We make food-service machines and sell them through dealers, who place and service them in shopping centres. They ask for an unattended soft-serve ice cream kiosk in which a robot arm serves each cone in full view.

1. 240 kiosks a year, at no more than €9,000 each in parts and labour.
2. The customer orders on a screen, pays by code and takes the filled cone within 45 s.
3. One flavour, with at least 8 L of mix, held at 5 °C or below in a 25 °C room.
4. It takes wafer cones 50 mm across the mouth and up to 110 mm long. Staff refill cones and mix without tools and without stopping the arm.
5. Moving parts that touch the mix come out for the daily wash without tools, even with the power off.
6. At most 950 mm wide, 1,750 mm deep and 1,700 mm high over all fittings, and 250 kg. Two people roll it into place; after that it stands firm.
7. One 220 V, 16 A socket; 2.5 kW at most.
8. The arm carries 3 kg at its tool face at full stretch, and presents a tool at any angle, because dealers will fit other tools. The face is ISO 9409-1-50-4-M6.
9. It withstands a customer leaning on the screen with 250 N downward, and pulling outward with 200 N on the frame of the serving opening.
10. Opening a guard, pressing the stop button or losing the mains stops the arm, and shuts off the ice cream within 1 s. Controls follow ISO 13849-1, category 3. A customer who reaches for the cone must not be hurt.
11. Dealers exchange any joint's drive with hand tools. We supply the arm's parts ourselves, so a complete bought-in arm is ruled out.

## Design

**Fitting a freezer and a swinging arm into one counter**

1. **Six axes.** A four-axis arm with a vertical slide could carry an upright cone, but it can't present other tools at any angle. The upper arm is 280 mm and the forearm 260, with 98 more to the last axis: 638 mm of reach. The spout is the farthest station, 540 mm from the base axis in plan.

2. **Freezer behind the arm, on the right.** It is 718 mm deep and serves from its front. Turned sideways to face the arm, it would leave 232 of the 950 mm limit, while its drip tray and the arm's plate need 294. So the arm stands at the front left, and the freezer starts 590 mm behind the front.

3. **A guard over the front half only.** A full-length case would put the hopper inside the guard, under a hatch wide enough to reach through, so each refill would have to stop the arm. The clear acrylic guard ends 690 mm back. The hopper lies behind it, and cones drop in through a lidded hatch in the roof.

4. **Welded steel cabinet.** The frame is 30 mm square tube, 2 mm thick, or 3 mm where M6 screws bear. Its 1.5 mm skins are powder-coated mild steel. The cost aim keeps 304 stainless for most of the freezer and the cone rack. Four levelling casters roll the kiosk, then stand it on pads.

**Taking one brittle cone at a time**

5. **Cone tubes.** Three tubes of 56 mm bore leave 3 mm round a cone. Under them, eight silicone lips round a 38 mm hole hold each stack. The arm pulls a cone 130 mm down, so a 110 mm cone clears the next one's tip.

6. **Parallel jaws.** Plain pivoting fingers would tilt by 66° between shut and open. A second link keeps the jaws square over 90 mm of opening. At the cone, 330 N on the spool gives 165 × 11 × cos 23° / 45 = 37 N a jaw; the servo actuator is set lower for wafer.

**Holding 3 kg at arm's length**

7. **Two drive sizes.** With the wrist angled, the tool face reaches 0.669 m from the shoulder: 3 kg × 9.81 × 0.669 m = 19.7 N m. Links, drives and gripper add about 32, for an estimated 52 N m. The smaller reducer bears 16, so it can't serve there. Large drives everywhere would weigh down the wrist.

| Axis | Needed, N m | Motor through 100:1 at 70% | Reducer | Brake × 100 |
|---|---|---|---|---|
| Base | acceleration only | 53 | 52 | 80 |
| Shoulder | about 52 | 53 | 52 | 80 |
| Elbow | about 25 | 53 | 52 | 80 |
| Wrist 1 | about 7 | 18 | 16 | 30 |
| Wrist 2 | about 4 | 18 | 16 | 30 |
| Wrist 3 | near 0 for a centred load | 18 | 16 | 30 |

   The motors give 240 W and 80 W at 3,000 rpm, which is 180°/s at the joint. Each reducer has a crossed-roller output bearing. The base's bearing sees the 52 N m as tilt, which its maker has to confirm.

8. **Slide-in cartridges.** Built straight into the castings, a drive would have to be aligned by the dealer. Instead, motor, brake, reducer and board form one unit, held by radial screws. Rubber bands hide these screws on the large joints.

9. **Links.** Housings and hubs are A356 sand castings; at 720 hubs a year the cost aim favours patterns over die-casting tools. The links between them are 56 × 34 × 2.5 mm aluminium section. At 52 N m it sees under 12 MPa, even through its screw holes; three times that at a hole's edge is about half the 70 MPa fatigue strength of 6063-T6.

10. **Wiring through the axes.** 48 V and CAN pass each joint in a tube of 12 mm bore with a 16 A slip ring. The bus carries about 12 A with shoulder and elbow both at rated torque and speed. A spare turn in the upper arm lets its two cartridges be unplugged outside their hubs.

**Freezing the mix, and coming apart for the wash**

11. **Beater.** It turns in a cylinder of 100 mm bore, 260 mm long. 24 N m at 200 rpm is 503 W, so a 550 W gear motor drives it. Three acetal scrapers float on pins. Shaft, scrapers and seal pull out forwards together. A power cut can leave the arm braked in their way, so a button in the deck, just inside the left door, frees the base's brake while it is held. Six 9 V blocks feed the 48 V coil, and still give 48 V when each is down to 8 V; the dealer renews them each year. That axis is upright, so nothing drops.

12. **Draw valve.** A piston in the acetal head is lifted 40 mm by an actuator. Its T-slot is open to the rear, so the head slides off the rod without power once four star nuts are undone. At 60 mm/s it shuts in 0.67 s. That takes 30 W × 0.67 s = 20 J from a 200 J capacitor buffer.

13. **Hopper.** Copper tube is soldered round its four walls under 19 mm of foam. I estimate 58 W of cooling against 18 W of heat coming in at 25 °C.

**Customers' hands**

14. **Screen mount.** Leaning on the front edge acts 159 mm out: 250 N × 0.159 m = 40 N m. A 50 × 40 × 2 mm tube takes this at 9 MPa.

15. **Serving hoop.** Each leg takes 100 N × 354 mm = 35.4 N m. Tube of 22 × 1.5 mm then sees 76 MPa, a third of the yield of S235. Pulled at one corner, a leg may take nearly all: up to 153 MPa. The one M6 screw under each leg, 11 mm from the foot's edge, takes about 3.2 kN, or up to 6.4.

16. **Stops.** Each of the four door switches, two to a door, opens two channels. They drop two contactors in series in the arm's supply; the brakes close and the valve is driven shut. The stop button also cuts the freezer.

**Making**

- Frame: sawn tube, drilled where bolted, welded.
- Skins, deck, brackets and freezer panels: laser-cut, and bent where needed. The freezer's vented sides come off a turret press.
- Hopper: deep-drawn, so that every corner is round.
- Cylinder: welded and brazed first, then ground and honed true.
- Cartridge cans, shafts and flanges: turned, because their seats must share an axis.
- Gripper links, fingers and jaws: milled.
- Guard: laser-cut acrylic; the front sheet is bent hot.
- Bought: motors, reducers, bearings, brakes, encoders, slip rings, actuators, compressor, condenser, gear motor, screen, reader and switchgear.

**Assembly and service**

1. Weld the cabinet, hang its service door and coat both; fit casters, glands, the open control box, the release button with its battery, and the reader.
2. Build and gauge six cartridges on the bench.
3. Dowel and bolt the foot down with its drive. Add the shoulder with the complete upper arm, then the forearm with its wrist joints and gripper, plugging in the harness on the way.
4. Complete the freezer and screw it to the deck from below.
5. Fit hoop, posts, guard, screen, cone rack, roof and doors.
6. Slide in the switchgear plate, wired on the bench. Cables rise through deck glands after a drip loop. Close the control box, then fit the rear hatch and the service door's lock.

To exchange a drive, take off any cap over its plugs and unplug them, peel the band where there is one, take out the radial screws, part the joint and unplug the rest.

**Check against the brief**

1. Cost: not costed; parts and labour have to be priced before release. Coated mild steel, sand castings and two repeated cartridges serve it.
2. 45 s: to be tested; I expect about 30 s, and more once the arm's speed is limited as in 10. Whether the reader takes codes through the 5 mm acrylic is also to be tested.
3. Mix: met, about 9.1 L for the 8 L asked, at the 133 mm fill level. 5 °C: to be tested.
4. Refilling: met; both lids simply rest in place. Pulling wafer through the lips: to be tested.
5. Wash: met for beater and piston while the arm is clear of the head. If a power cut leaves it braked in front, staff hold the release button and swing it aside. Whether the arm swings clear, and how hard a push the 100:1 reducer asks, is to be tested. The nozzle's two screws need a key if it is taken off the head.
6. Size: met at about 859 × 1,570 × 1,505 mm of 950 × 1,750 × 1,700, over the stop button, screen and cone lid. Mass: about 200 kg by estimate, to be weighed. Rolling by two people: to be tested. Standing firm: met. Lean and pull together tip it with 250 N × 0.40 m + 200 N × 1.03 m = 306 N m; 200 kg resists that if centred 0.16 m behind the front pads, and the freezer puts it farther back.
7. Power: to be tested. 900 + 550 + 45 + 16 W for the freezer and 720 W from the two supplies make 2,231 W, and losses in the gear motor and the supplies may use up the rest. The 48 V supply can double its output for 5 s, so the controller holds the arm to 600 W.
8. 3 kg: to be tested. The worst pose takes all of the shoulder's rated 52 N m; a load centred ahead of the face draws on the 82 N m peak. The arm's own share has to be worked out from weighed parts; above 52 N m in all, the shoulder needs a larger motor and reducer. The tool face is met, with four M6 on a 50 mm circle; six axes give any tool angle where the guard leaves room.
9. Screen and hoop: the tubes hold, at 9 and at most 153 MPa of 235; their fixings in skin and rail, with up to 6.4 kN at a leg, are to be worked out and tested.
10. Valve: 0.67 s of travel, to be tested with the relays' delay. Category 3: to be assessed, also with the release button held, which keeps the base unbraked during a stop. Customers' hands: missed. The hoop stays open and no sensor watches it, so before the kiosk ships, the arm needs a two-channel limit on its speed and force wherever a hand can reach it through the hoop. The model doesn't have this limit. Each joint has two encoders, but one board reads both; a second channel, the speed and force allowed in each pose, and the way both channels drop the contactors have to be worked out. Contact force and stopping distance are then to be tested. The limit adds cost and takes some of the 45 s.
11. Drive exchange: to be tried by a dealer, above all at the base, where the cable has no spare turn and needs one unless its plugs can be reached from under the foot.

Weak spots still open:

- The gripper doesn't lock, so a power cut can drop a cone; its actuator needs a brake or a self-locking screw.
- A guard door bows an estimated 8 mm under 30 N; ribs and lower catches limit this. Unless the arm stays beyond a finger's reach there, the sheet must be thicker.
- The roof's corner may sag 1.8 mm in time, over a 4 mm door gap.
- Five vent slots in the rear skin run into the hatch opening, and the hatch covers their ends.

design.py (build123d, millimetres) builds the pieces and their assembly, and ends with product, the parts list, where each made piece names the folder of its shop programs. Its other words: bodies: what moves as one, the first standing still; joins: how the copies of a body hold; joints: a tree, each at 0 in the pose drawn; stops: copies that meet at the end of a range; loops: pins that close a linkage; couples: gears, screws, belts and cables; cables: drawn only; order: each copy with the way it comes from, and how far; show: about six seconds of the product at work; yearly: how many are made in a year; spec: the ratings, loads, sizes and flows of such a product; drives: what moves each axis; tools: tool points with their payload; tolerances: datums, sizes and fits that matter, by piece. Part 1 of 6:

FILE: design.py
"""Soft-serve kiosk: counter, guard, freezer and a six-axis collaborative arm with a two-finger gripper."""

import math
from dataclasses import dataclass, replace

from build123d import *


# ---------------------------------------------------------------- cabinet
WIDTH, DEPTH, HEIGHT, CORNER = 830, 1400, 1500, 85
SKIRT, DECK, RIM, RIM_END = 30, 677, 735, 535  # heights of the skirt's edge, the deck and the rim; where the rim stops
THIN, SKIN, THICK, PLATE = 1.21, 1.52, 1.9, 3.04  # 18, 16, 14 and 11 gauge
BEND = 2  # inside radius of brake bends
EDGE_BREAK, COVERED_HOLE = 0.2, 8  # brushed off the cut edges of the panels that a hand meets; the largest hole that stays square
TUBE, TUBE_WALL, TUBE_R, BOLTED_WALL = 30, 2, 3, 3  # frame
INSIDE = WIDTH / 2 - SKIN
RAIL_X, LOW_RAIL, TOP_RAIL = INSIDE - TUBE / 2, 115, DECK - SKIN - TUBE / 2
RAIL_START, RAIL_END, FRONT_RAIL = 90, DEPTH - 4, 620
FRONT_Y, REAR_Y = SKIN + TUBE / 2, DEPTH - SKIN - TUBE / 2
LEG_Y = (165, 790, REAR_Y - 3)
NOSE_X, NOSE_END = 280, 260
NOSE = NOSE_END - FRONT_Y - TUBE
FLOOR = LOW_RAIL + TUBE / 2
CASTER_PLATE, CASTER_THICK, CASTER_X, CASTER_INSET = 110, 12.7, 355, 30  # the stems stand 87 or more from the skirt, the wheels sweep 77
CASTER_Y, CASTER_HIGH = (LEG_Y[0] + 40, REAR_Y - 42), LOW_RAIL - TUBE / 2 - CASTER_THICK
DOOR_Y, DOOR_Z, HINGE_GAP, LEAF = (215, 785), (145, 595), 5, 1.5  # service door
LOCK_AT, STOP_AT, RESET_AT, INLET_AT = (745, sum(DOOR_Z) / 2), (122, 620), (310, 620), (250, 250)  # lock, stop and reset buttons and mains inlet
RELEASE_AT, RELEASE_CASE = (-330, 615), (112, 62, 30)  # release of the base's brake: its button in the deck, and its battery
PANEL_X, PANEL_Z, PANEL, PANEL_PITCH = -165, 445, (540, 250), 220  # electrical plate, 250 behind the service door
DIN_Z, DIN_Y, DIN_LENGTH, DIN_GAP = 460, 495, 520, 4
DIN_PITCH = 400  # the rail's screws come through the plate 20 beside the uprights
HATCH, HATCH_AT, HATCH_LAP = (340, 220), (190, 510), 18  # reaches the freezer's rear screws and glands
BOX, BOX_AT = (250, 270, 130), (-245, 470)  # control box
BOX_LID, BOX_SILL, BOX_TONGUES = BOX[2] - 5, 40, (160, 30)
EARTH_AT, EARTH_BAR, EARTH_STUDS, EARTH_EAR = (718, 345), (50, 10, 14), 66, 2  # earth bar
EARTH_WAYS = {name: 9 * k for k, name in enumerate(("cabinet", "control box", "supply", "inlet", "freezer"), -2)}

# ---------------------------------------------------------------- guard and fittings
PANE, GUARD_END = 5, 685
POST_Y, POST_WIDE, POST_THICK, POST_SEAL = 188, 50, 20, 3
POST_PITCH, ROOF = 28, HEIGHT - PANE
HOOP_D, HOOP_WALL, HOOP_X, HOOP_SPAN, HOOP_TOP, HOOP_R = 22, 1.5, 178, 219, 1034, 33
SCREEN, SCREEN_TILT, SCREEN_X, SCREEN_Y, SCREEN_Z = (285, 202, 11), 48, -192, -96, 827
TRAY_DEEP, MOUNT, MOUNT_Z, MOUNT_PITCH, MOUNT_ARM = 27, (156, 68), 703, (138, 34), (50, 40)
MOUNT_T, MOUNT_BORE, NUT_PLATE = 4.76, 16, (2 * (MOUNT_Z - DECK), 6.35)  # nut plate
TAPE = (80, 30, 1)
READER, READER_TILT, READER_X, READER_Y, READER_Z = (106, 122, 32), 63, 17, 58, 754
SCREEN_CASE, READER_BOSS = 273, 97
SIDE_GAP, SIDE_WASHER = 1.3, (12, 1.5)  # room beside each case for the coat and the bends' scatter; rubber washers fill it
STAND_WIDE, STAND_Y = READER_BOSS + 2 * (SIDE_GAP + SKIN), (58, 122)
CONE_X, CONE_Y, CONE_PITCH, CONE_TUBE, CONE_Z = -98, 620, 66, 60, (1058, 1425)
SHELF, SHELF_LIP, SHELF_SCREWS = 206, 26, 85
EYE_X, EYE_Z, EYE_PLATE, EYE_NECK = -135, 978, (140, 46), (66, 28)
NECK_AT = (-150, 1016)
CATCH_Y, CATCH_Z, CATCH_LEAD, CATCH_HOLE = (605, 685), (1425, 1443), 665, 8
CATCH_BRACKET, KNOB_Z = (42, 44), 1385  # on the left door
LOW_CATCH, LOW_CATCH_Y, LOW_CATCH_FOOT, LOW_CATCH_SCREWS = (80, 22), 585, (26, 3), (16, 56)  # on the deck, at each door's lower corner
DOOR_RIB, RIB_INSET = (14, 10), 12  # clear rib behind each door's free edge
GUARD_HINGE, HINGE_WIDE, HINGE_SCREWS = (700, 2.5, 1.1), 20, (5, 160, 12)  # length, leaf and its drop under the pin; count, pitch and distance from the pin
CONE_HATCH, CONE_LID_LAP = (196, 64), 14  # the cones are dropped in through the roof
GROMMETS = {"arm": (-330, 143), "screen": (-150, 50), "reader": (17, 104), "guard": (-60, 735), "freezer": (200, 1215), "signals": (300, 1195)}

# ---------------------------------------------------------------- freezer: x from its middle, y from its front, z from its underside
FREEZER_AT, FREEZER_W, FREEZER_D, FREEZER_H = (200, 590, 718), 384, 718, 749
BASE_T, TOP_SKIRT, FRONT_R, BULKHEAD, LIP = 2.66, 22, 14, 50, 20
CASE_TOP = FREEZER_H - TOP_SKIRT - 0.5
FEET_X, FEET_Y, FOOT_D = 160, (70, 680), 50
LOUVRES, LOUVRE, LOUVRE_PITCH, LOUVRE_Z = (4, 8), (109, 9, 4), (144, 13.5), 634
SLOTS, SLOT, SLOT_PITCH, SLOT_Z = (15, 21), (28, 6.5), (36.6, 13.1), 179
REAR_SEAM, REAR_RETURN, REAR_WALL = FREEZER_D - 24, 18, (FREEZER_D - SKIN, FREEZER_D)  # the rear wall wraps round the corners
SIDE_LENGTH, SIDE_STUDS, SIDE_SCREWS = REAR_SEAM - BULKHEAD - 0.25, (60, 660), (100, 620)
BARREL_Z, BARREL_BORE, BARREL_D, BARREL_L = 471, 100, 108, 260  # 2.0 L freezing cylinder
COIL_D, COIL_WALL, COIL_PITCH, COIL_TURNS, COIL_Y = 8, 1, 9, 16, 63
LAGGING, LAGGING_T, LAGGING_GAP = 164, 13, 23
MOTOR_Z, MOTOR_Y, MOTOR_SHIM, MOTOR_WASHER = BARREL_Z - 100, 308, 2, 3
SHELF_Z, SHELF_FLANGE = MOTOR_Z - MOTOR_SHIM, 40
HONED = 0.4  # left on the bore and its floor until the barrel is welded and brazed
SEAL_SLEEVE, SEAL_BELL, SEAL_BORE = 30, 38, 22  # beater seal, and the hole behind it
LANTERN, MOTOR_SPIGOT, END_FLOOR = (64, 52), 10, 5  # the cylinder's end centres the gear motor
DRAIN_Y, DRAIN_D, DRAIN_AT, LEAK_PAN = 290, 10, (-60, 335), (176, 108, 20)  # what passes the beater's seal runs to a pan under the freezer
HOPPER, HOPPER_Y, FEED_Y, FEED_D = (240, 300, 140), 265, 244, 22  # 9.5 L hopper
HOPPER_TUBE, HOPPER_TURNS, HOPPER_PITCH, HOPPER_BEND, FOAM = 6, 5, 25, 39, 19  # its evaporator and insulation
HEAD, HEAD_BOSS, HEAD_BLEND, STUD_PITCH, HEAD_PLATE = (138, 140, 24), (56, 78), 4, 108, 7.94
SWITCH_X, NOZZLE_CIRCLE = 62, 38  # head switch and nozzle screws
PISTON_Y, PISTON_BORE, PORT_Z, VALVE_STROKE, PISTON_RINGS = -52, 25, -35, 40, (7, 75)
HEAD_SPIGOT, HEAD_GROOVE, ROD_D, ROD_NECK, ROD_BUTTON, ROD_SEAT = 9, (95.2, 4), 10, 6, 4, 12
PISTON_Z, PISTON_L = BARREL_Z - 64, 155
VALVE_COVER, VALVE_Z, VALVE_TAB, VALVE_PITCH = (74, 160, 154), 558, (48, 15), (48, 128)  # the tabs come down to the head
ACTUATOR_WIDE, VALVE_SCREWS, CARRIER_SCREWS = 60, (-18, -36), (-122, 60)
KEYPAD_AT, KEYPAD_R, FASCIA, DISPLAY, DISPLAY_AT = (78, 678), 80, 2, (96, 36), (92, 690)
KEYS, KEY = [(51, 653), (64, 628), (87, 652), (87, 624), (110, 630), (130, 654)], 16
NICHE, NICHE_Z, NICHE_EYE, NICHE_WALL = (198, 215, 30), 260, 55, 2
DRIP, DRIP_WALL = (364, 130, 48), 3.5
BEATER_RING, BEATER_ROD, BEATER_LEAD, BEATER_RINGS = 70, 8, 220, (38, 88, 148, 208)  # beater
BEATER_START, BEATER_SHAFT, BEATER_DISC, BEATER_END = 32, 20, (245, 255), 343
COMPRESSOR_AT, CONDENSER_AT, FAN_Z = (55, 200), (-139, 510), 175  # the condenser stands close behind the left side's slots
GAS_UNITS = {"cylinder": (-150, 220), "hopper": (-105, 220), "regulator": (-128, 115), "accumulator": (-66, 115), "switch": (-58, 220)}
GAS_PORT, ACCUMULATOR, ACCUMULATOR_STUBS, PRESSURE_SWITCH = (32, 11), (64, 180), (28, 15), (40, 80, 60)

# ---------------------------------------------------------------- arm
ARM_AT, ARM_PLATE, ARM_BOLTS = (-168, 143), (160, 148, 20), (136, 80)
SHOULDER_Z, UPPER_ARM, FOREARM, WRIST_SIDE, WRIST_STEP, FLANGE_OUT = 215.8, 280, 260, 120.6, 98.3, 83.4
YAW, LEAN, FOLD, WRIST_PITCH, WRIST_YAW = 62, 15, 154, 8, -14
FOOT_RIM, FOOT_CIRCLE, FOOT_DOWELS, DOWEL_ANGLE, FOOT_TURN = 142.6, 120, 132, 5.5, 45
BASE_SEAM, ARM_SEAM, SHOULDER_TOP, HUB = 114.5, 63, 169, 64
BAND, BAND_T, CAP_HIGH, CAP_GAP, CAP_SKIRT, CAP_INSERT = 12.5, 1, 13, 1, 7, (4, 3)
LINK, LINK_R, LINK_WALL, LINK_START, LINK_SPIGOT, LINK_BAND, LINK_BAND_T = (56, 34), 10, 2.5, 50, 22, 13, 0.8
LINK_PASSAGE, FLARE_START, FLARE = (42, 20), 171, 34
WRIST_STUB, WRIST_REAR = 45, 97
WRIST_SEAM = WRIST_STEP - WRIST_STUB - 0.25
LINK_OUT = ARM_SEAM - (WRIST_SIDE - WRIST_STEP)  # from a hub's seam to the middle of its tube
TOOL_LENGTH, TOOL_CIRCLE, TOOL_PILOT, TOOL_RECESS = FLANGE_OUT - WRIST_SEAM, 50, 63, 31.5  # ISO 9409-1-50-4-M6
TOOL_ROOM, TOOL_BOARD, TOOL_POSTS = 21, 50, 41
RATIO = 100


@dataclass(frozen=True)
class Size:
    """A joint size. Its drive cartridge is measured from the reducer's mounting face, toward the output."""
    name: str
    outer: float  # housing
    bore: float
    land: float  # bore of the shoulder behind it
    gap: float  # half the gap at the seam
    face: float  # the mounting face, from the seam
    ring: tuple  # the can's seat in the housing
    spigot: tuple  # the output flange's seat in the next link
    screw: int  # radial screws
    angles: tuple
    gear: tuple  # reducer: diameter, length, flexspline
    gear_circle: float
    out_circle: float
    stator: float
    rotor: float
    can: float
    posts: float
    brake: float
    board: float
    gear_count: int  # screws that hold the reducer
    out_count: int  # screws in its output, and their size
    out_screw: int


SIX = (30, 90, 150, 210, 270, 330)
LARGE = Size("Large", 92, 83, 79.5, 0.5, 6, (-18.5, -6.5), (-5.5, 6.5), 4, SIX, (70, 41, 50.8), 62, 34, 60, 41, 73, 66, 50, 74, 12, 8, 5)  # size 20 with a full-length cup
SMALL = Size("Small", 72, 64, 62.6, 0.25, -29.5, (-9, 0), (29.75, 39.5), 3, SIX[1:5], (62, 26.5, 43.2), 56, 30, 50, 31, 61, 55.5, 40, 62, 6, 6, 4)  # flat size 17
CAN_WALL, STACK, CAN_REAR, BELL_REAR = -9, (-26, -13), -32, -39
BRAKE_FLANGE, BRAKE_REAR, ENCODER_REAR, BOARD_Z, BOARD_T = 2.5, -49, -55.2, -56.5, 1.6
BEARING, ROTOR_SEAT, SHAFT_END, SHAFT_BORE = (20, 32, 7), 23, 19, 15  # 6804
SPRING_ROOM, POST_SHIM, STACK_BAND = CAN_REAR + 2 - BEARING[2] - BELL_REAR, 1, 0.05  # the band, plus or minus, is on every face of the axial stacks
SHAFT_FLATS, FLAT_SPANS = 17.6, ((1, 9), (-51, -40))  # they drive the wave generator and the brake disc
CABLE_TUBE, TUBE_TOP, GEAR_FLANGE, OUT_FLOOR, OUT_PILOT = 14, 27, 19, 5, 20
TUBE_JOURNAL = (CABLE_TUBE + 0.03, 17)  # pressed into the output ring's 14 H6
ENCODER_SEAT, TUBE_SLOT, SLIP_RING, SLIP_TANG = (13.6, 3.2), (2.5, 3.7), (11.9, 35), (6, 4.4)
SLIP_REAR, KEY_LENGTH = BOARD_Z + 2, 2.5  # the slip ring's lug and the output encoder's key lie in the tube's slot
CUP_STEP, GEAR_DOWEL = GEAR_FLANGE + 5, (3, 8)
POST_ANGLES, LEAD_ANGLE = (60, 180, 300), 120
MOTOR_TRACK, OUTPUT_TRACK, TRACK = 18.4, 11.2, 6  # radii at which the board reads the two nonius rings, and their width
# Sockets with their plugs in: wide, long, high. Places are on the board, whose z points away from the brake
# Each plug on a slip ring's leads passes the cable tube's 12 bore, one behind the other: XT30 is 11.2 across, Micro-Fit 1 x 2 10.9, PH 9.2 and GH 8.
XT30, MICRO_FIT_3, MICRO_FIT_2, XH_3, PH_3, PH_2, GH_3 = (10.2, 23, 5.2), (12.7, 18, 4.6), (9.7, 18, 4.6), (5.8, 10, 9.8), (4.5, 8, 8), (4.5, 6, 8), (6.8, 4.3, 7.3)
PH_PAIR, COUPLER_R = (8, 16, 4.5), 26.6
FLAT_PLUG_R, BUS_ANGLE, CAN_ANGLE, WRIST_PLUG, WRIST_CAN, BOARD_NOTCH = 29.2, 22, -20, (12.6, 3.6), (22.2, 12.1), (22, 12)
POWER_PADS, CAN_PADS = (25.5, -36, 5.4), (25, -80, 4)  # the slip ring's leads: radius, angle, pitch

# ---------------------------------------------------------------- gripper: z from the tool flange
ADAPTER, GRIP_D, GRIP_BORE, GRIP_STEP, GRIP_NECK, GRIP_END = 10, 58, 53, 44, 46, 62
PALM, PALM_BASE, PALM_TOP, PALM_BORE, PALM_SCREWS = (68, 26), 5, 85, 19.4, 17
FORK, FORK_ROOT = 8.2, 5.5
PIVOT, IDLER, CRANK, NOSE_ARM, NOSE_D = (18, 79), (11, -7), 45, 11, 6
SHUT, OPEN, SPREAD = -10, 56, 48
FINGER_WIDE, JAW_SCREWS, JAW_SEAT, JAW_R = 16, (11.5, 20), (-18.2, 36), 15
PAD, PAD_WIDE, PAD_ARC = 2, 12, 104

# ---------------------------------------------------------------- modelling helpers
X, Y, Z = Vector(1, 0, 0), Vector(0, 1, 0), Vector(0, 0, 1)
CUT = Mode.SUBTRACT
ACROSS = Plane(origin=(0, 0, 0), x_dir=X, z_dir=-Y)  # x and z, seen from the front
PITCH = {3: 0.5, 4: 0.7, 5: 0.8, 6: 1, 8: 1.25, 12: 1.75}
CLEARANCE = {3: 3.4, 4: 4.5, 5: 5.5, 6: 6.6, 8: 9}
PILOT, STUD_HOLE, GROMMET = 3.2, 4, 20  # holes for an ST4.2 screw, an M4 clinch stud and a grommet
SUNK = 0.3  # how far a countersunk head lies under the skin


def sin(degrees):
    return math.sin(math.radians(degrees))


def cos(degrees):
    return math.cos(math.radians(degrees))


def polar(radius, angle, z=0):
    return Vector(radius * cos(angle), radius * sin(angle), z)


def both(size, middle=0):
    return (middle - size / 2, middle + size / 2)


def corners(wide, high, x=0, y=0):
    return [(u, v) for u in both(wide, x) for v in both(high, y)]


def outline(points):
    """A sketch through corners (u, v); a third number rounds the corner, or chamfers it if it is negative."""
    plain = [tuple(p[:2]) for p in points]
    if sum(a[0] * b[1] - a[1] * b[0] for a, b in zip(plain, plain[1:] + plain[:1])) < 0:
        plain.reverse()
    with BuildSketch() as sketch:
        Polygon(*plain, align=None)
        for u, v, size in (p for p in points if len(p) > 2 and p[2]):
            corner = sketch.vertices().sort_by_distance((u, v, 0))[0]
            fillet(corner, size) if size > 0 else chamfer(corner, -size)
    return sketch.sketch


def rounded(wide, high, radius=0, at=((0, 0),)):
    with BuildSketch() as sketch:
        with Locations(*at):
            RectangleRounded(wide, high, radius) if radius else Rectangle(wide, high)
    return sketch.sketch


def discs(d, at=((0, 0),)):
    with BuildSketch() as sketch:
        with Locations(*at):
            Circle(d / 2)
    return sketch.sketch


def slot(long, wide):
    with BuildSketch() as sketch:
        SlotOverall(long, wide)
    return sketch.sketch


def hexagon(flats):
    with BuildSketch() as sketch:
        RegularPolygon(flats / 2, 6, major_radius=False)
    return sketch.sketch


def strip(path, t, radius=BEND):
    """The section of bent sheet whose one face follows the path; the metal lies to the left of it."""
    ways = [(Vector(b) - Vector(a)).normalized() for a, b in zip(path, path[1:])]
    near, far = [], []
    for point, a, b in zip(path, ways[:1] + ways, ways + ways[-1:]):
        turn = a.cross(b).Z
        inner = Vector(point) + Z.cross(a + b) * (t / (1 + a.dot(b)))
        near.append((*point, abs(turn) > 1e-6 and radius + t * (turn > 0)))
        far.append((inner.X, inner.Y, abs(turn) > 1e-6 and radius + t * (turn < 0)))
    return outline(near + far[::-1])


def prism(sketch, start, end, plane=Plane.XY, mode=Mode.ADD):
    extrude(plane.offset(start) * sketch, end - start, dir=plane.z_dir, mode=mode)


def along_y(sketch, start, end, mode=Mode.ADD):
    prism(sketch, -end, -start, ACROSS, mode)


def along_x(sketch, start, end, mode=Mode.ADD):
    prism(sketch, start, end, Plane.YZ, mode)


def block(x, y, z, radius=0, mode=Mode.ADD):
    prism(rounded(x[1] - x[0], y[1] - y[0], radius, [(sum(x) / 2, sum(y) / 2)]), *z, mode=mode)


def turn(profile, place=Location(), mode=Mode.ADD):
    """Revolves (radius, height) corners about the z axis of a place."""
    revolve(place * (Plane.XZ * outline(profile)), Axis.Z.located(place), mode=mode)


def sleeve(outer, inner, start, end):
    return [(inner / 2, start), (outer / 2, start), (outer / 2, end), (inner / 2, end)]


def pan(wide, long, high, t, ends=None, radius=BEND):
    """Sheet on z = 0 with four flanges folded up, and relieved corners."""
    flat = 2 * (radius + t) + 1
    along_y(strip([(-wide / 2, high), (-wide / 2, 0), (wide / 2, 0), (wide / 2, high)], t, radius), *both(long - flat))
    along_x(strip([(-long / 2, ends or high), (-long / 2, 0), (long / 2, 0), (long / 2, ends or high)], t, radius), *both(wide - flat))
    for side in (1, -1):
        block(both(t, side * (wide - t) / 2), both(long - 2 * t - 0.6), (flat / 2, high))
        block(both(wide - 2 * t - 0.6), both(t, side * (long - t) / 2), (flat / 2, ends or high))


def break_edges(sheet, t, size):
    """Chamfers the cut edges on both faces of a sheet. Small holes, which a screw's head or a plug covers, stay square; so does the blank, at size 0."""
    normals = {}
    for face in sheet.faces():
        for edge in face.edges():
            normals.setdefault(edge, []).append(face.normal_at(edge @ 0.5))
    square = [edge for edge, ways in normals.items() if ways[0].dot(ways[-1]) < 0.5 and abs(edge.length - t) > 0.001]
    if size:
        chamfer([edge for edge in square if not edge.is_closed or round(2 * edge.radius, 1) > COVERED_HOLE], size)


def frame_at(origin, z_dir, x_dir=None):
    return Location(Plane(origin=origin, x_dir=x_dir, z_dir=z_dir))


@dataclass(frozen=True)
class Bore:
    """A hole: its mouth, its direction, and its diameter and depth."""
    at: Vector
    along: Vector
    d: float
    depth: float
    blind: bool = False
    tap: int = 0
    thread: float = 0
    sink: float = 0
    ream: bool = False


def hole(at, along, d, depth, blind=False, ream=False):
    return Bore(Vector(at), along, d, depth, blind, ream=ream)


def clear(at, along, size, depth):
    return hole(at, along, CLEARANCE[size], depth)


def sunk(at, along, size, depth):
    return replace(clear(at, along, size, depth), sink=2.24 * size + 2 * SUNK)


def tapped(at, along, size, thread, blind=True):
    pitch = PITCH[size]
    return Bore(Vector(at), along, round(size - pitch + 0.01, 1), thread + 2 * pitch * blind, blind, size, thread)


def radial(kind, radius, z, angles, *sizes, **more):
    return [kind(polar(radius, a, z), -polar(1, a), *sizes, **more) for a in angles]


def circle_of(kind, d, z, angles, along, *sizes, **more):
    return [kind(polar(d / 2, a, z), along, *sizes, **more) for a in angles]


def moved(holes, place):
    return [replace(h, at=point(place, h.at), along=direction(place, h.along)) for h in holes]


def point(place, *at):
    return (place * Pos(Vector(*at))).position


def direction(place, way):
    return point(place, way) - place.position


def drill(holes):
    """Cuts holes, with their threads at the major diameter, their countersinks and their drill points."""
    cutters = []
    for h in holes:
        r, wide = h.d / 2, (h.tap or h.d) / 2
        mouth = [(h.sink / 2, -0.2), (h.sink / 2, 0), (wide, h.sink / 2 - wide)] if h.sink else [(wide, -0.2)]
        if h.blind:
            floor = [(wide, h.thread), (r, h.thread)] * bool(h.tap) + [(r, h.depth), (0, h.depth + 0.6 * r)]
        else:
            floor = [(wide, h.depth + 0.2), (0, h.depth + 0.2)]
        face = Face(Wire.make_polygon([(u, 0, v) for u, v in [(0, -0.2), *mouth, *floor]]))
        cutters.append(frame_at(h.at, h.along) * Solid.revolve(face, 360, Axis.Z))
    add(cutters, mode=CUT)


def revolved(profile, holes=()):
    """A plain turned piece and its holes."""
    with BuildPart() as piece:
        turn(profile)
        if holes:
            drill(holes)
    return piece.part


# ---------------------------------------------------------------- standard parts
def make_cap_screw(d, length):
    head, key = {3: (5.5, 2.5), 4: (7, 3), 5: (8.5, 4), 6: (10, 5)}[d]
    with BuildPart() as screw:
        turn([(0, -length), (d / 2, -length, -0.12 * d), (d / 2, 0), (head / 2, 0), (head / 2, d, -0.1 * d), (0, d)])
        prism(hexagon(key), 0.45 * d, d, mode=CUT)
    return screw.part


def make_sunk_screw(d, length):
    with BuildPart() as screw:
        turn([(0, -length), (d / 2, -length, -0.1 * d), (d / 2, -0.62 * d), (1.12 * d, 0), (0, 0)])
        prism(hexagon({3: 2, 4: 2.5}[d]), -0.44 * d, 0, mode=CUT)
    return screw.part


def make_button_screw(d, length):
    with BuildPart() as screw:
        turn([(0, -length), (d / 2, -length, -0.12 * d), (d / 2, 0), (0.95 * d, 0), (0.95 * d, 0.1 * d), (0.8 * d, 0.38 * d, 0.6 * d), (0.4 * d, 0.55 * d), (0, 0.55 * d)])
        prism(hexagon({3: 2, 4: 2.5}[d]), 0.2 * d, d, mode=CUT)
    return screw.part


def make_tapping_screw(length):
    with BuildPart() as screw:
        turn([(0, -length), (0.8, -length), (2.1, 2 - length), (2.1, 0), (4, 0), (4, 3, 1.8), (0, 3)])
        block(both(4.2), both(0.9), (1.2, 3), mode=CUT)
        block(both(0.9), both(4.2), (1.2, 3), mode=CUT)
    return screw.part


def make_lock_nut():
    with BuildPart() as nut:
        prism(hexagon(7), 0, 3.2)
        turn([(0, 3.2), (3.3, 3.2), (2.8, 5), (0, 5)])
        prism(discs(4), 0, 5, mode=CUT)
    return nut.part


def make_nut(d, flats, high):
    with BuildPart() as nut:
        prism(hexagon(flats), 0, high)
        prism(discs(d), 0, high, mode=CUT)
    return nut.part


def make_clinch_stud():
    return revolved([(0, 0), (2, 0), (2, 10, -0.45), (0, 10)])  # its ribbed head lies in the sheet and isn't drawn


def make_pin(d, length):
    return revolved([(0, 0), (d / 2, 0, -0.1 * d), (d / 2, length, -0.1 * d), (0, length)])


def make_o_ring(bore, cord):
    with BuildPart() as ring:
        Torus((bore + cord) / 2, cord / 2)
    return ring.part


def make_tube(outer, inner, start, end):
    return revolved(sleeve(outer, inner, start, end))


# ---------------------------------------------------------------- drive cartridges
def ring_z(s):
    return sum(s.ring) / 2 - 0.5 * (s is LARGE)


def spigot_z(s):
    return s.spigot[0] + (6.5 if s is LARGE else 5)


def lead_r(s):
    return s.stator / 2 - 2.5


def plug_r(s):
    return s.brake / 2 + 6


def spaced(count, start=0):
    return [(k + start) * 360 / count for k in range(count)]


def gear_dowel(s):
    return polar(s.gear_circle / 2, 180 / s.gear_count)


def output_dowel(s):
    return polar(s.out_circle / 2, 180, s.gear[1])


def can_profile(s):
    """Motor can: reducer spigot, front bearing seat, stator seat, and the ring that seats in the housing."""
    seat, pilot, stator = s.bore / 2 - 0.02, s.gear_circle / 2 - 4.01, s.stator / 2 + 0.02
    nose = [(s.gear[0] / 2, 0, -0.8), (s.gear[0] / 2, s.ring[1])] if s.ring[1] else []
    return [(14.5, 1.5), (pilot, 1.5, -0.3), (pilot, 0), *nose, (seat, s.ring[1], -0.3), (seat, s.ring[0], -0.3), (s.can / 2, s.ring[0]), (s.can / 2, CAN_REAR, -0.3),
            (stator, CAN_REAR, -0.4), (stator, STACK[1]), (stator - 1, STACK[1]), (stator - 1, CAN_WALL), (BEARING[1] / 2, CAN_WALL, -0.4), (BEARING[1] / 2, CAN_WALL + BEARING[2]), (14.5, CAN_WALL + BEARING[2])]


def can_holes(s):
    return (circle_of(tapped, s.gear_circle, 0, spaced(s.gear_count), -Z, 3, 7.5) + circle_of(tapped, s.posts, CAN_REAR, POST_ANGLES, Z, 3, 8)
            + radial(tapped, s.bore / 2, ring_z(s), s.angles, s.screw, 6.3) + [hole(gear_dowel(s), -Z, GEAR_DOWEL[0] - 0.02, 5, blind=True, ream=True)])


def make_motor_can(s):
    return revolved(can_profile(s), can_holes(s))


def bell_profile(s):
    """End bell: spigot into the stator seat, and a through bore for the rear bearing and the wave spring, which seats on the brake's flange."""
    front = CAN_REAR + 2
    return [(BEARING[1] / 2, BELL_REAR, -0.3), (s.can / 2, BELL_REAR, -0.3), (s.can / 2, CAN_REAR, -0.3), (s.stator / 2, CAN_REAR), (s.stator / 2, front, -0.4), (BEARING[1] / 2, front, -0.4)]


def bell_holes(s):
    vents = circle_of(hole, 46, BELL_REAR, range(30, 360, 60), Z, 10, 9) if s is LARGE else []
    return circle_of(clear, s.posts, BELL_REAR, POST_ANGLES, Z, 3, 7) + circle_of(hole, 2 * lead_r(s) - 1, BELL_REAR, [LEAD_ANGLE], Z, 4, 9) + vents


def make_end_bell(s):
    return revolved(bell_profile(s), bell_holes(s))


SHAFT_PROFILE = [(SHAFT_BORE / 2, 9), (SHAFT_END / 2, 9, -0.4), (SHAFT_END / 2, 1), (10.004, 1, -0.3), (10.004, CAN_WALL), (ROTOR_SEAT / 2, CAN_WALL), (ROTOR_SEAT / 2, -10),
                 (12.5, -10), (12.5, -12), (ROTOR_SEAT / 2 - 0.02, -12), (ROTOR_SEAT / 2 - 0.02, CAN_REAR + 2, -0.3), (10.004, CAN_REAR + 2), (10.004, -40, -0.3),
                 (SHAFT_END / 2, -40), (SHAFT_END / 2, -51, -0.4), (SHAFT_BORE / 2, -51)]  # bearing seats 20 k6


def make_bearing_ring(d, play):
    """The inner ring, or the outer ring with its balls and seals."""
    seal, track, wide = 11.7 + play, 11.95 + play, BEARING[2]
    return revolved([(d / 2, 0), (seal, 0), (seal, 1 - play), (track, 1 - play), (track, wide - 1 + play), (seal, wide - 1 + play), (seal, wide), (d / 2, wide)])


def make_rotor_shaft():
    with BuildPart() as shaft:
        turn(SHAFT_PROFILE)
        for span in FLAT_SPANS:
            prism(rounded(4, SHAFT_END, 0, [(x, 0) for x in both(SHAFT_FLATS + 4)]), *span, mode=CUT)
    return shaft.part


def make_driven_hub(rim):
    """A hub that fits the flats of the rotor shaft; retaining compound fills the play."""
    start, end = rim[0][1], rim[-1][1]
    with BuildPart() as hub:
        turn([(0, start), *rim, (0, end)])
        prism(discs(SHAFT_END + 0.04) & rounded(SHAFT_FLATS + 0.14, 2 * SHAFT_END), start, end, mode=CUT)
    return hub.part


def flange_profile(s):
    """Output flange: a cup over the reducer on the large joints, a disc on the wrist."""
    seat, floor, (start, end) = s.bore / 2 - 0.02, s.gear[1], s.spigot
    centre = [(OUT_PILOT / 2, floor + OUT_FLOOR, -0.5), (OUT_PILOT / 2, floor, -0.3)]
    if s is LARGE:
        return [*centre, (29, floor), (29, CUP_STEP), (36, CUP_STEP), (36, start + 3), (38, start + 3), (38, start, -0.3), (seat, start, -0.3), (seat, end, -0.5),
                (37.5, end), (37.5, CUP_STEP + 4, -1), (31.5, CUP_STEP + 4), (31.5, floor + OUT_FLOOR, -1)]
    return [*centre, (29, floor, -0.5), (29, start), (seat, start, -0.3), (seat, end, -0.5), (27, end, -0.5), (27, floor + OUT_FLOOR)]


def output_screws(s):
    return circle_of(clear, s.out_circle, s.gear[1] + OUT_FLOOR, spaced(s.out_count, 0.5), -Z, s.out_screw, OUT_FLOOR)


def flange_holes(s):
    return (output_screws(s) + radial(tapped, s.bore / 2, spigot_z(s), SIX, s.screw, 5.6 if s is LARGE else 5.1, blind=False)
            + [hole(output_dowel(s) + Z * OUT_FLOOR, -Z, GEAR_DOWEL[0] - 0.02, OUT_FLOOR, ream=True)])


def make_output_flange(s):
    return revolved(flange_profile(s), flange_holes(s))


def make_stator(s):
    outer, inner = s.stator / 2, s.rotor / 2 + 0.5
    with BuildPart() as stator:
        turn(sleeve(s.stator, 2 * inner, *STACK))
        turn([(inner + 1, STACK[0] - 3, 1), (outer - 1.5, STACK[0] - 3, 1), (outer - 1.5, STACK[1] + 3, 1), (inner + 1, STACK[1] + 3, 1)])  # windings
    return stator.part


def make_rotor(s):
    return make_tube(s.rotor, ROTOR_SEAT, STACK[0] - 1, STACK[1] + 1)


def gear_screws(s):
    return circle_of(clear, s.gear_circle, GEAR_FLANGE, spaced(s.gear_count), -Z, 3, GEAR_FLANGE)


def make_circular_spline(s):
    outer, teeth, pilot = s.gear[0] / 2, s.gear[2] / 2, s.gear_circle / 2 - 4
    return revolved([(pilot, 0), (outer, 0), (outer, 9), (teeth, 9), (teeth, 2), (pilot, 2)], gear_screws(s) + [hole(gear_dowel(s), Z, GEAR_DOWEL[0] + 0.1, 5)])


def make_wave_generator(s):
    cam = s.gear[2] / 2 - 0.95
    return make_driven_hub([(13, 1), (13, 2.5), (cam, 2.5), (cam, 8.5), (13, 8.5), (13, 9)])


def make_flexspline(s):
    teeth, hub = s.gear[2] / 2 - 0.05, s.gear[1] - 12
    return revolved([(teeth - 0.85, 2.2), (teeth, 2.2), (teeth, hub - 0.6), (14, hub - 0.6), (14, hub), (10, hub), (10, hub - 2.5), (14, hub - 2.5), (14, hub - 1.4), (teeth - 0.85, hub - 1.4)])


def raceway(s, play):
    race, middle = s.out_circle / 2 + 5 + play, s.gear[1] - 6.5
    return [(race, middle - 5.5), (race, middle - 2), (race + 2, middle), (race, middle + 2), (race, middle + 5.5)]


def make_output_bearing_outer(s):
    neck, room = s.gear_circle / 2 - 3.2, s.gear[2] / 2 + 0.5
    return revolved([(room, 9), (room, s.gear[1] - 12), *raceway(s, 0.03), (neck, s.gear[1] - 1), (neck, GEAR_FLANGE), (s.gear[0] / 2, GEAR_FLANGE), (s.gear[0] / 2, 9)], gear_screws(s))


def output_threads(s):
    return circle_of(tapped, s.out_circle, s.gear[1], spaced(s.out_count, 0.5), -Z, s.out_screw, 8.5)


def make_output_bearing_inner(s):
    """Its nose centres the flexspline; the cable tube is pressed in up to the shoulder in its bore."""
    face, bore, pilot, nose = s.gear[1], CABLE_TUBE / 2, OUT_PILOT / 2 - 0.01, JOURNAL_START
    return revolved([(bore, nose, -0.3), (9.95, nose), (9.95, face - 12), *raceway(s, 0)[:-1], (s.out_circle / 2 + 5, face), (pilot, face), (pilot, face + 3, -0.3), (bore - 1, face + 3, -1), (bore - 1, TUBE_TOP), (bore, TUBE_TOP)],
                    output_threads(s) + [hole(output_dowel(s), -Z, GEAR_DOWEL[0] + 0.1, 4)])


def make_brake(s):
    """Spring-applied brake: flange, friction room and coil body."""
    flange = BELL_REAR - BRAKE_FLANGE
    return revolved([(13, BELL_REAR), (s.can / 2, BELL_REAR), (s.can / 2, flange), (s.brake / 2, flange), (s.brake / 2, BRAKE_REAR), (13, BRAKE_REAR), (13, -43.2), (s.brake / 2 - 2, -43.2), (s.brake / 2 - 2, -41), (13, -41)],
                    circle_of(clear, s.posts, BELL_REAR, POST_ANGLES, -Z, 3, BRAKE_FLANGE) + circle_of(hole, 2 * lead_r(s) - 1, BELL_REAR, [LEAD_ANGLE], -Z, 4, 10))


def make_brake_disc(s):
    rim = s.brake / 2 - 3
    return make_driven_hub([(12, -47), (12, -43.1), (rim, -43.1), (rim, -41.1), (12, -41.1), (12, -40)])


def make_motor_encoder_ring():
    bore, (inner, outer) = SHAFT_END / 2 + 0.02, both(TRACK, MOTOR_TRACK)
    hub, back, recess = (ENCODER_REAR + depth for depth in (8, 5, 4))
    return revolved([(bore, hub), (12, hub), (12, back), (outer, back), (outer, ENCODER_REAR), (inner, ENCODER_REAR), (inner, recess), (bore, recess)])


ENCODER_STOP, SLOT_FLOOR = ENCODER_REAR + ENCODER_SEAT[1], ENCODER_REAR + TUBE_SLOT[1]
JOURNAL_START = TUBE_TOP - TUBE_JOURNAL[1]
TUBE_ROUNDS = [(ENCODER_SEAT[0], ENCODER_REAR, ENCODER_STOP), (CABLE_TUBE, ENCODER_STOP, JOURNAL_START), (TUBE_JOURNAL[0], JOURNAL_START, TUBE_TOP)]


def tube_profile(stock=0):
    bore, (seat, shank, journal) = CABLE_TUBE / 2 - 1, (d / 2 + stock for d, *_ in TUBE_ROUNDS)
    middle = [(journal, ENCODER_STOP)] if stock else [(shank, ENCODER_STOP), (shank, JOURNAL_START - 1), (journal, JOURNAL_START)]
    return [(bore, ENCODER_REAR), (seat, ENCODER_REAR, -0.3 - stock), (seat, ENCODER_STOP), *middle, (journal, TUBE_TOP, -0.3 - stock), (bore, TUBE_TOP)]


def make_cable_tube():
    """Journal and encoder seat are ground in one setting, so the ring runs within 0.04 of the axis; each joint's calibration takes out the rest.
    The slot across its end clocks the output encoder on one side, and turns the slip ring on the other."""
    with BuildPart() as tube:
        turn(tube_profile())
        block(both(2 * CABLE_TUBE), both(TUBE_SLOT[0]), (ENCODER_REAR, SLOT_FLOOR), mode=CUT)
    return tube.part


def make_output_encoder_ring():
    with BuildPart() as ring:
        turn(sleeve(2 * OUTPUT_TRACK + TRACK, ENCODER_SEAT[0] - 0.02, ENCODER_REAR, ENCODER_STOP))
        block((-CABLE_TUBE / 2, 0.9 - CABLE_TUBE / 2), both(TUBE_SLOT[0] - 0.1), (ENCODER_REAR, ENCODER_REAR + KEY_LENGTH))
    return ring.part


def make_slip_ring_brush():
    """Slides into the cable tube, with 0.5 of end play between the slot's floor and the board, and comes out with the board."""
    rear = SLIP_REAR
    with BuildPart() as brush:
        turn([(0, rear + SLIP_RING[1]), (SLIP_RING[0] / 2, rear + SLIP_RING[1], -0.5), (SLIP_RING[0] / 2, rear), (3.53, rear), (3.53, rear + 2), (4.03, rear + 2), (4.03, rear + 30), (0, rear + 30)])
        block((5, ENCODER_SEAT[0] / 2 - 0.2), both(TUBE_SLOT[0] - 0.1), (rear, rear + KEY_LENGTH))
    return brush.part


def make_slip_ring_core():
    """Its tang stands in the board's slot."""
    rear = SLIP_REAR
    with BuildPart() as core:
        turn([(0, BOARD_Z), (3.5, BOARD_Z), (3.5, rear + 2.05), (4, rear + 2.05), (4, rear + 29.95), (0, rear + 29.95)])
        prism(slot(*SLIP_TANG), BOARD_Z - BOARD_T, BOARD_Z)
    return core.part


def make_plug(size, latch=0):
    """A socket with its plug in; one that lies flat takes its leads from -y."""
    wide, long, high = size
    with BuildPart() as plug:
        block(both(wide), both(long), (0, high), 0.5)
        if latch:
            block(both(4), (2 - long / 2, 4), (high, high + latch))
    return plug.part


def under_board(radius, angle):
    return Rot(0, 0, angle) * Pos(radius, 0, 0) * Rot(0, 180, 0)


def plugs(s):
    """The plugs of a driver board: each one's place, and where its leads leave it.
    The large joints' power plugs lie flat between the board and the brake; the wrist's bus plugs lie under its cap."""
    def flat(place, size):
        return place, point(place, 0, -size[1] / 2, size[2] / 2)

    def upright(angle, size):
        return under_board(plug_r(s), angle), polar(plug_r(s), angle, -size[2])

    if s is LARGE:
        return {"Large bus plug": flat(under_board(FLAT_PLUG_R, BUS_ANGLE), XT30), "Large motor plug": flat(under_board(FLAT_PLUG_R, -LEAD_ANGLE), MICRO_FIT_3),
                "CAN plug": upright(CAN_ANGLE, PH_3), "Brake plug": upright(LEAD_ANGLE, PH_2)}
    return {"Small bus plug": flat(Pos(*WRIST_PLUG, BOARD_T), MICRO_FIT_2), "Small CAN plug": (Pos(*WRIST_CAN, BOARD_T), Vector(*WRIST_CAN, BOARD_T + GH_3[2])),
            "Small motor plug": upright(-LEAD_ANGLE, XH_3), "Brake plug": upright(LEAD_ANGLE, PH_2)}


POST_LENGTH, POST_STUD = BELL_REAR - BRAKE_FLANGE - POST_SHIM - BOARD_Z, 16
POST_THREAD = [tapped((0, 0, POST_LENGTH), -Z, 3, 7)]


def make_board_post():
    with BuildPart() as post:
        prism(hexagon(4.75), 0, POST_LENGTH)
        prism(discs(3), -POST_STUD, 0)
        drill(POST_THREAD)
    return post.part


def board_holes(circle):
    return circle_of(hole, circle, BOARD_T, POST_ANGLES, -Z, 3.2, BOARD_T)


def pin_bores(s):
    """The board's larger holes: for the slip ring's power leads, the bus socket's pins and the motor socket's peg."""
    rows = [(under_board(*POWER_PADS[:2]), 1.6, [(0, y) for y in both(POWER_PADS[2])])]
    if s is LARGE:
        rows += [(plugs(s)["Large bus plug"][0], 1.9, [(x, 9.6) for x in both(5)]), (plugs(s)["Large motor plug"][0], 3, [(0, 3.7)])]
    return [hole(point(place, *at, 0), Z, d, BOARD_T) for place, d, points in rows for at in points]


def make_driver_board(s):
    """On the wrist the bus plugs pass a notch in the rim."""
    with BuildPart() as board:
        prism(discs(s.board), 0, BOARD_T)
        prism(slot(SLIP_TANG[0] + 0.4, SLIP_TANG[1] + 0.4), 0, BOARD_T, mode=CUT)
        if s is SMALL:
            block((BOARD_NOTCH[0], s.board), both(BOARD_NOTCH[1]), (0, BOARD_T), 1.5, CUT)
        drill(board_holes(s.posts) + pin_bores(s))
    return board.part


def make_tool_board():
    return revolved(sleeve(TOOL_BOARD, 0, 0, BOARD_T), board_holes(TOOL_POSTS))


# ---------------------------------------------------------------- arm links
def seat_profile(s, depth, through):
    """What the machine takes out of a housing's mouth, which faces +z: the seat and the shoulder's bore."""
    return [(0, -s.gap + 1), (s.bore / 2 + 1.4, -s.gap + 1), (s.bore / 2, -s.gap - 0.4), (s.bore / 2, -depth), (s.land / 2, -depth), (s.land / 2, -through), (0, -through)]


def band_land(s):
    return sleeve(s.outer + 4, s.outer - 2 * BAND_T, -s.gap - BAND, 0)


def seam_screws(s, z, angles=SIX, outer=None):
    radius = (outer or s.outer) / 2 - BAND_T * (s is LARGE)
    return radial(sunk, radius, z, angles, s.screw, radius - s.bore / 2 + 0.1)


LARGE_SEAT, LARGE_LAND = -LARGE.face - LARGE.ring[0], 17
SMALL_SEAT, STUB_SEAT = -SMALL.face - SMALL.ring[0], SMALL.face + SMALL.spigot[1]
LARGE_SCREWS = seam_screws(LARGE, LARGE.face + ring_z(LARGE))
CAST_WALL = 3.3
BOARD_ROOM, CUP_ROOM = 16, 37  # how deep the cored walls are bored out round the wrist's board and the shoulder's output flange

FOOT_TOP, FOOT_SEAT = BASE_SEAM - LARGE.gap, 14
FOOT_MOUTH = Pos(0, 0, BASE_SEAM)
FOOT_SKIN = [(FOOT_RIM / 2, 0), (FOOT_RIM / 2, 20, 50), (LARGE.outer / 2, 70, 70), (LARGE.outer / 2, FOOT_TOP)]
FOOT_ROOM = [(66.5, 0), (66.5, 19, 46), (42, 68, 70), (42, FOOT_TOP - LARGE_LAND - 3), (38.5, FOOT_TOP - LARGE_LAND + 1), (38.5, FOOT_TOP)]
FOOT_ANGLES, OUTLET_ANGLE = (0, 90, 180, 270), 135
FOOT_BOLTS = circle_of(hole, FOOT_CIRCLE, FOOT_SEAT, FOOT_ANGLES, -Z, 6.5, FOOT_SEAT)
FOOT_PINS = [polar(FOOT_DOWELS / 2, 90 + DOWEL_ANGLE), polar(FOOT_DOWELS / 2, 270 + DOWEL_ANGLE)]
FOOT_OUTLET = radial(hole, FOOT_RIM / 2, 11, [OUTLET_ANGLE], 10, 7)
FOOT_POCKET, FOOT_BOSS = 16, 24


def make_foot_room():
    with BuildPart() as room:
        turn([(0, 0), *FOOT_ROOM, (0, FOOT_TOP)])
        for angle in FOOT_ANGLES:
            prism(Rot(0, 0, angle) * rounded(40, FOOT_BOSS, FOOT_BOSS / 2 - 0.1, [(FOOT_CIRCLE / 2 + 20 - FOOT_BOSS / 2, 0)]), 0, 60, mode=CUT)
    return room.part


def make_foot():
    """Flared foot: four screw pockets, dowel hole and slot, cable outlet, and the seat of the base drive."""
    with BuildPart() as foot:
        turn([(0, 0), *FOOT_SKIN, (0, FOOT_TOP)])
        add(make_foot_room(), mode=CUT)
        turn(seat_profile(LARGE, LARGE_SEAT, LARGE_LAND + 4), FOOT_MOUTH, CUT)
        turn(band_land(LARGE), FOOT_MOUTH, CUT)
        for angle in FOOT_ANGLES:
            prism(Rot(0, 0, angle) * rounded(40, FOOT_POCKET, FOOT_POCKET / 2 - 0.01, [(FOOT_CIRCLE / 2 + 20 - FOOT_POCKET / 2, 0)]), FOOT_SEAT, 80, mode=CUT)
        prism(discs(5.015, [tuple(FOOT_PINS[0])[:2]]), 0, 4, mode=CUT)
        prism(Pos(FOOT_PINS[1]) * Rot(0, 0, DOWEL_ANGLE) * rounded(5.015, 7, 2.5), 0, 4, mode=CUT)
        drill(FOOT_BOLTS + FOOT_OUTLET + moved(LARGE_SCREWS, FOOT_MOUTH))
    return foot.part


@dataclass(frozen=True)
class Tee:
    """A T-shaped housing: its mouth faces +z at the seam, its stub +x, and a cap closes the rear."""
    size: Size
    rear: float
    stub_z: float
    stub_seam: float
    seat: float
    land: float
    stub_seat: float


SHOULDER = Tee(LARGE, -SHOULDER_TOP, BASE_SEAM - SHOULDER_Z, ARM_SEAM, LARGE_SEAT, LARGE_LAND, LARGE_SEAT)
WRIST = Tee(SMALL, -WRIST_REAR, -WRIST_SEAM, WRIST_STEP - WRIST_SEAM, SMALL_SEAT, SMALL_SEAT + 3, STUB_SEAT)


def stub_of(t):
    return frame_at((t.stub_seam, 0, t.stub_z), X, Z)


def cap_bore(s):
    return s.outer - 6


def cap_depth(s):
    return CAP_SKIRT + 1 if s is LARGE else BOARD_ROOM


def cap_screws(t):
    return radial(sunk, t.size.outer / 2, t.rear + 4, (90, 270), 3, 3.1)


def mouth_screws(t):
    return seam_screws(t.size, t.size.face + ring_z(t.size), t.size.angles)


def stub_screws(t):
    s = t.size
    return moved(seam_screws(s, -s.face - spigot_z(s), outer=s.outer - (s is SMALL)), stub_of(t))


def make_tee_room(t, prints=0):
    """The cored room; prints lengthen it past the three openings."""
    s = t.size
    room, land, rear = s.outer / 2 - CAST_WALL, s.land / 2 - 1.3, cap_bore(s) / 2 - 2
    with BuildPart() as core:
        turn([(0, prints), (land, prints), (land, -t.land + 1), (room, -t.land - 3), (room, t.rear + 13), (rear, t.rear + 10), (rear, t.rear - prints), (0, t.rear - prints)])
        turn(sleeve(2 * land - 1, 0, -t.stub_seam, prints), stub_of(t))
    return core.part

def make_tee(t):
    s = t.size
    with BuildPart() as housing:
        turn(sleeve(s.outer, 0, t.rear, -s.gap))
        turn(sleeve(s.outer - 1, 0, -t.stub_seam, -s.gap), stub_of(t))
        add(make_tee_room(t), mode=CUT)
        turn(seat_profile(s, t.seat, t.land + 3), mode=CUT)
        turn(seat_profile(s, t.stub_seat, CUP_ROOM) if s is LARGE else seat_profile(s, t.stub_seat, 0)[:4] + [(0, -t.stub_seat)], stub_of(t), CUT)
        turn(sleeve(cap_bore(s), 0, t.rear, t.rear + cap_depth(s)), mode=CUT)
        if s is LARGE:
            turn(band_land(s), mode=CUT)
            turn(band_land(s), stub_of(t), CUT)
        drill(mouth_screws(t) + stub_screws(t) + cap_screws(t))
    return housing.part


def cap_profile(s):
    """Moulded cap, its rim on z = 0: a crowned and bevelled lid on the shoulder, a rounded one on the wrist."""
    r, skirt, wall = s.outer / 2, cap_bore(s) / 2 - 0.1, 2.6
    edge = [(r - 0.1, 5, 2), (r - 11, CAP_HIGH - 1.5, 8)] if s is LARGE else [(r - 0.2, CAP_HIGH - 1.5, 8)]
    under = [(skirt - wall - 0.2, 3.8, 2), (r - 12, CAP_HIGH - 1.5 - wall, 6)] if s is LARGE else [(skirt - wall - 0.3, CAP_HIGH - 1.5 - wall, 4)]
    return [(0, CAP_HIGH), *edge[::-1], (r, 0), (skirt, 0), (skirt - 0.1, -CAP_SKIRT - CAP_GAP, -0.4), (skirt - wall, -CAP_SKIRT - CAP_GAP), *under, (0, CAP_HIGH - wall)]


def cap_holes(s):
    return radial(hole, cap_bore(s) / 2 - 0.2, -CAP_GAP - 4, (90, 270), CAP_INSERT[0] - 0.1, 2.8)


def make_cap(s):
    return revolved(cap_profile(s), cap_holes(s))


def make_cap_gasket(s):
    return make_tube(s.outer - 0.4, cap_bore(s), -CAP_GAP - 0.1, 0.1)


HUB_SKIN = [(0, -HUB), (LARGE.outer / 2, -HUB + 2.5, 10), (LARGE.outer / 2, -LARGE.gap), (0, -LARGE.gap)]
HUB_NECK = [(26, 74), (35, 64), (43, 57.6), (LINK_START, LINK[0])]  # distance from the axis, and width
LINK_SPIGOT_SIZE = (LINK[0] - 2 * LINK_WALL - 0.2, LINK[1] - 2 * LINK_WALL - 0.2, LINK_R - LINK_WALL)


def link_section(more):
    return LINK[0] + 2 * more, LINK[1] + 2 * more, LINK_R + more


def link_screws(kind, x, inset, *sizes, z=0, **more):
    return [kind((x, side * (LINK[0] / 2 - inset), z), -side * Y, 3, *sizes, **more) for side in (1, -1)]


HUB_THREADS = link_screws(tapped, LINK_START + LINK_BAND / 2, LINK_WALL + 0.1, 4.5, z=-LINK_OUT, blind=False)


def make_hub_room(prints=0):
    room, land = LARGE.outer / 2 - CAST_WALL, LARGE.land / 2 - 1.3
    with BuildPart() as core:
        turn([(0, -HUB + CAST_WALL), (room, -HUB + CAST_WALL + 2.5, 8), (room, -LARGE_LAND - 3), (land, -LARGE_LAND + 1), (land, prints), (0, prints)])
        along_x(rounded(*LINK_PASSAGE, 8, [(0, -LINK_OUT)]), 20, LINK_START + LINK_SPIGOT + prints)
    return core.part


def make_link_hub():
    """Shoulder and elbow hub: a domed barrel that flows into the link's section."""
    with BuildPart() as hub:
        turn(HUB_SKIN)
        loft([Plane.YZ.offset(x) * rounded(wide, LINK[1], LINK_R, [(0, -LINK_OUT)]) for x, wide in HUB_NECK])
        along_x(rounded(*LINK_SPIGOT_SIZE, [(0, -LINK_OUT)]), LINK_START, LINK_START + LINK_SPIGOT)
        add(make_hub_room(), mode=CUT)
        turn(seat_profile(LARGE, LARGE_SEAT, LARGE_LAND + 3), mode=CUT)
        turn(band_land(LARGE), mode=CUT)
        drill(LARGE_SCREWS + HUB_THREADS)
    return hub.part


UPPER_TUBE, FORE_TUBE = UPPER_ARM - 2 * LINK_START, FLARE_START - LINK_START


def tube_screws(length):
    return link_screws(sunk, LINK_BAND / 2, 0, LINK_WALL) + link_screws(sunk, length - LINK_BAND / 2, 0, LINK_WALL)


def make_link_tube(length):
    with BuildPart() as tube:
        along_x(rounded(*LINK, LINK_R), 0, length)
        along_x(rounded(*link_section(-LINK_WALL)), 0, length, CUT)
        drill(tube_screws(length))
    return tube.part


def make_link_band():
    with BuildPart() as band:
        along_x(rounded(*link_section(LINK_BAND_T)), 0, LINK_BAND)
        along_x(rounded(*LINK, LINK_R), 0, LINK_BAND, CUT)
    return band.part


FLARE_RIM = (71.2, 71.2, 35.55)
FLARE_END = FOREARM - WRIST_STUB - FLARE_START  # from the tube's end to the wrist's stub
FLARE_PROFILE = [(0, -LINK_SPIGOT), (35.5, -LINK_SPIGOT), (35.5, FLARE_END), (SMALL.bore / 2 - 0.02, FLARE_END), (SMALL.bore / 2 - 0.02, FLARE_END + 9.5, -0.5),
                 (27.3, FLARE_END + 9.5, -0.5), (27.3, FLARE - 8), (14, 2), (0, 2)]
FLARE_HOLES = (radial(tapped, SMALL.bore / 2, FLARE_END + 5, SIX, 3, 4.8, blind=False)
               + [tapped((0, side * LINK_SPIGOT_SIZE[0] / 2, -LINK_BAND / 2), -side * Y, 3, 4.5, blind=False) for side in (1, -1)])


def make_forearm_end():
    """Flares from the link's section to the round stub of the first wrist housing."""
    with BuildPart() as end:
        turn(FLARE_PROFILE)
        flare = loft([rounded(LINK[1], LINK[0], LINK_R), Plane.XY.offset(FLARE) * rounded(*FLARE_RIM)], mode=Mode.PRIVATE)
        add(Solid.make_box(80, 80, FLARE + LINK_SPIGOT, Plane((-40, -40, -LINK_SPIGOT))) - flare, mode=CUT)
        prism(rounded(LINK_SPIGOT_SIZE[1], LINK_SPIGOT_SIZE[0], LINK_SPIGOT_SIZE[2]), -LINK_SPIGOT, 0)
        prism(rounded(LINK_PASSAGE[1], LINK_PASSAGE[0], 8), -LINK_SPIGOT, 8, mode=CUT)
        drill(FLARE_HOLES)
    return end.part
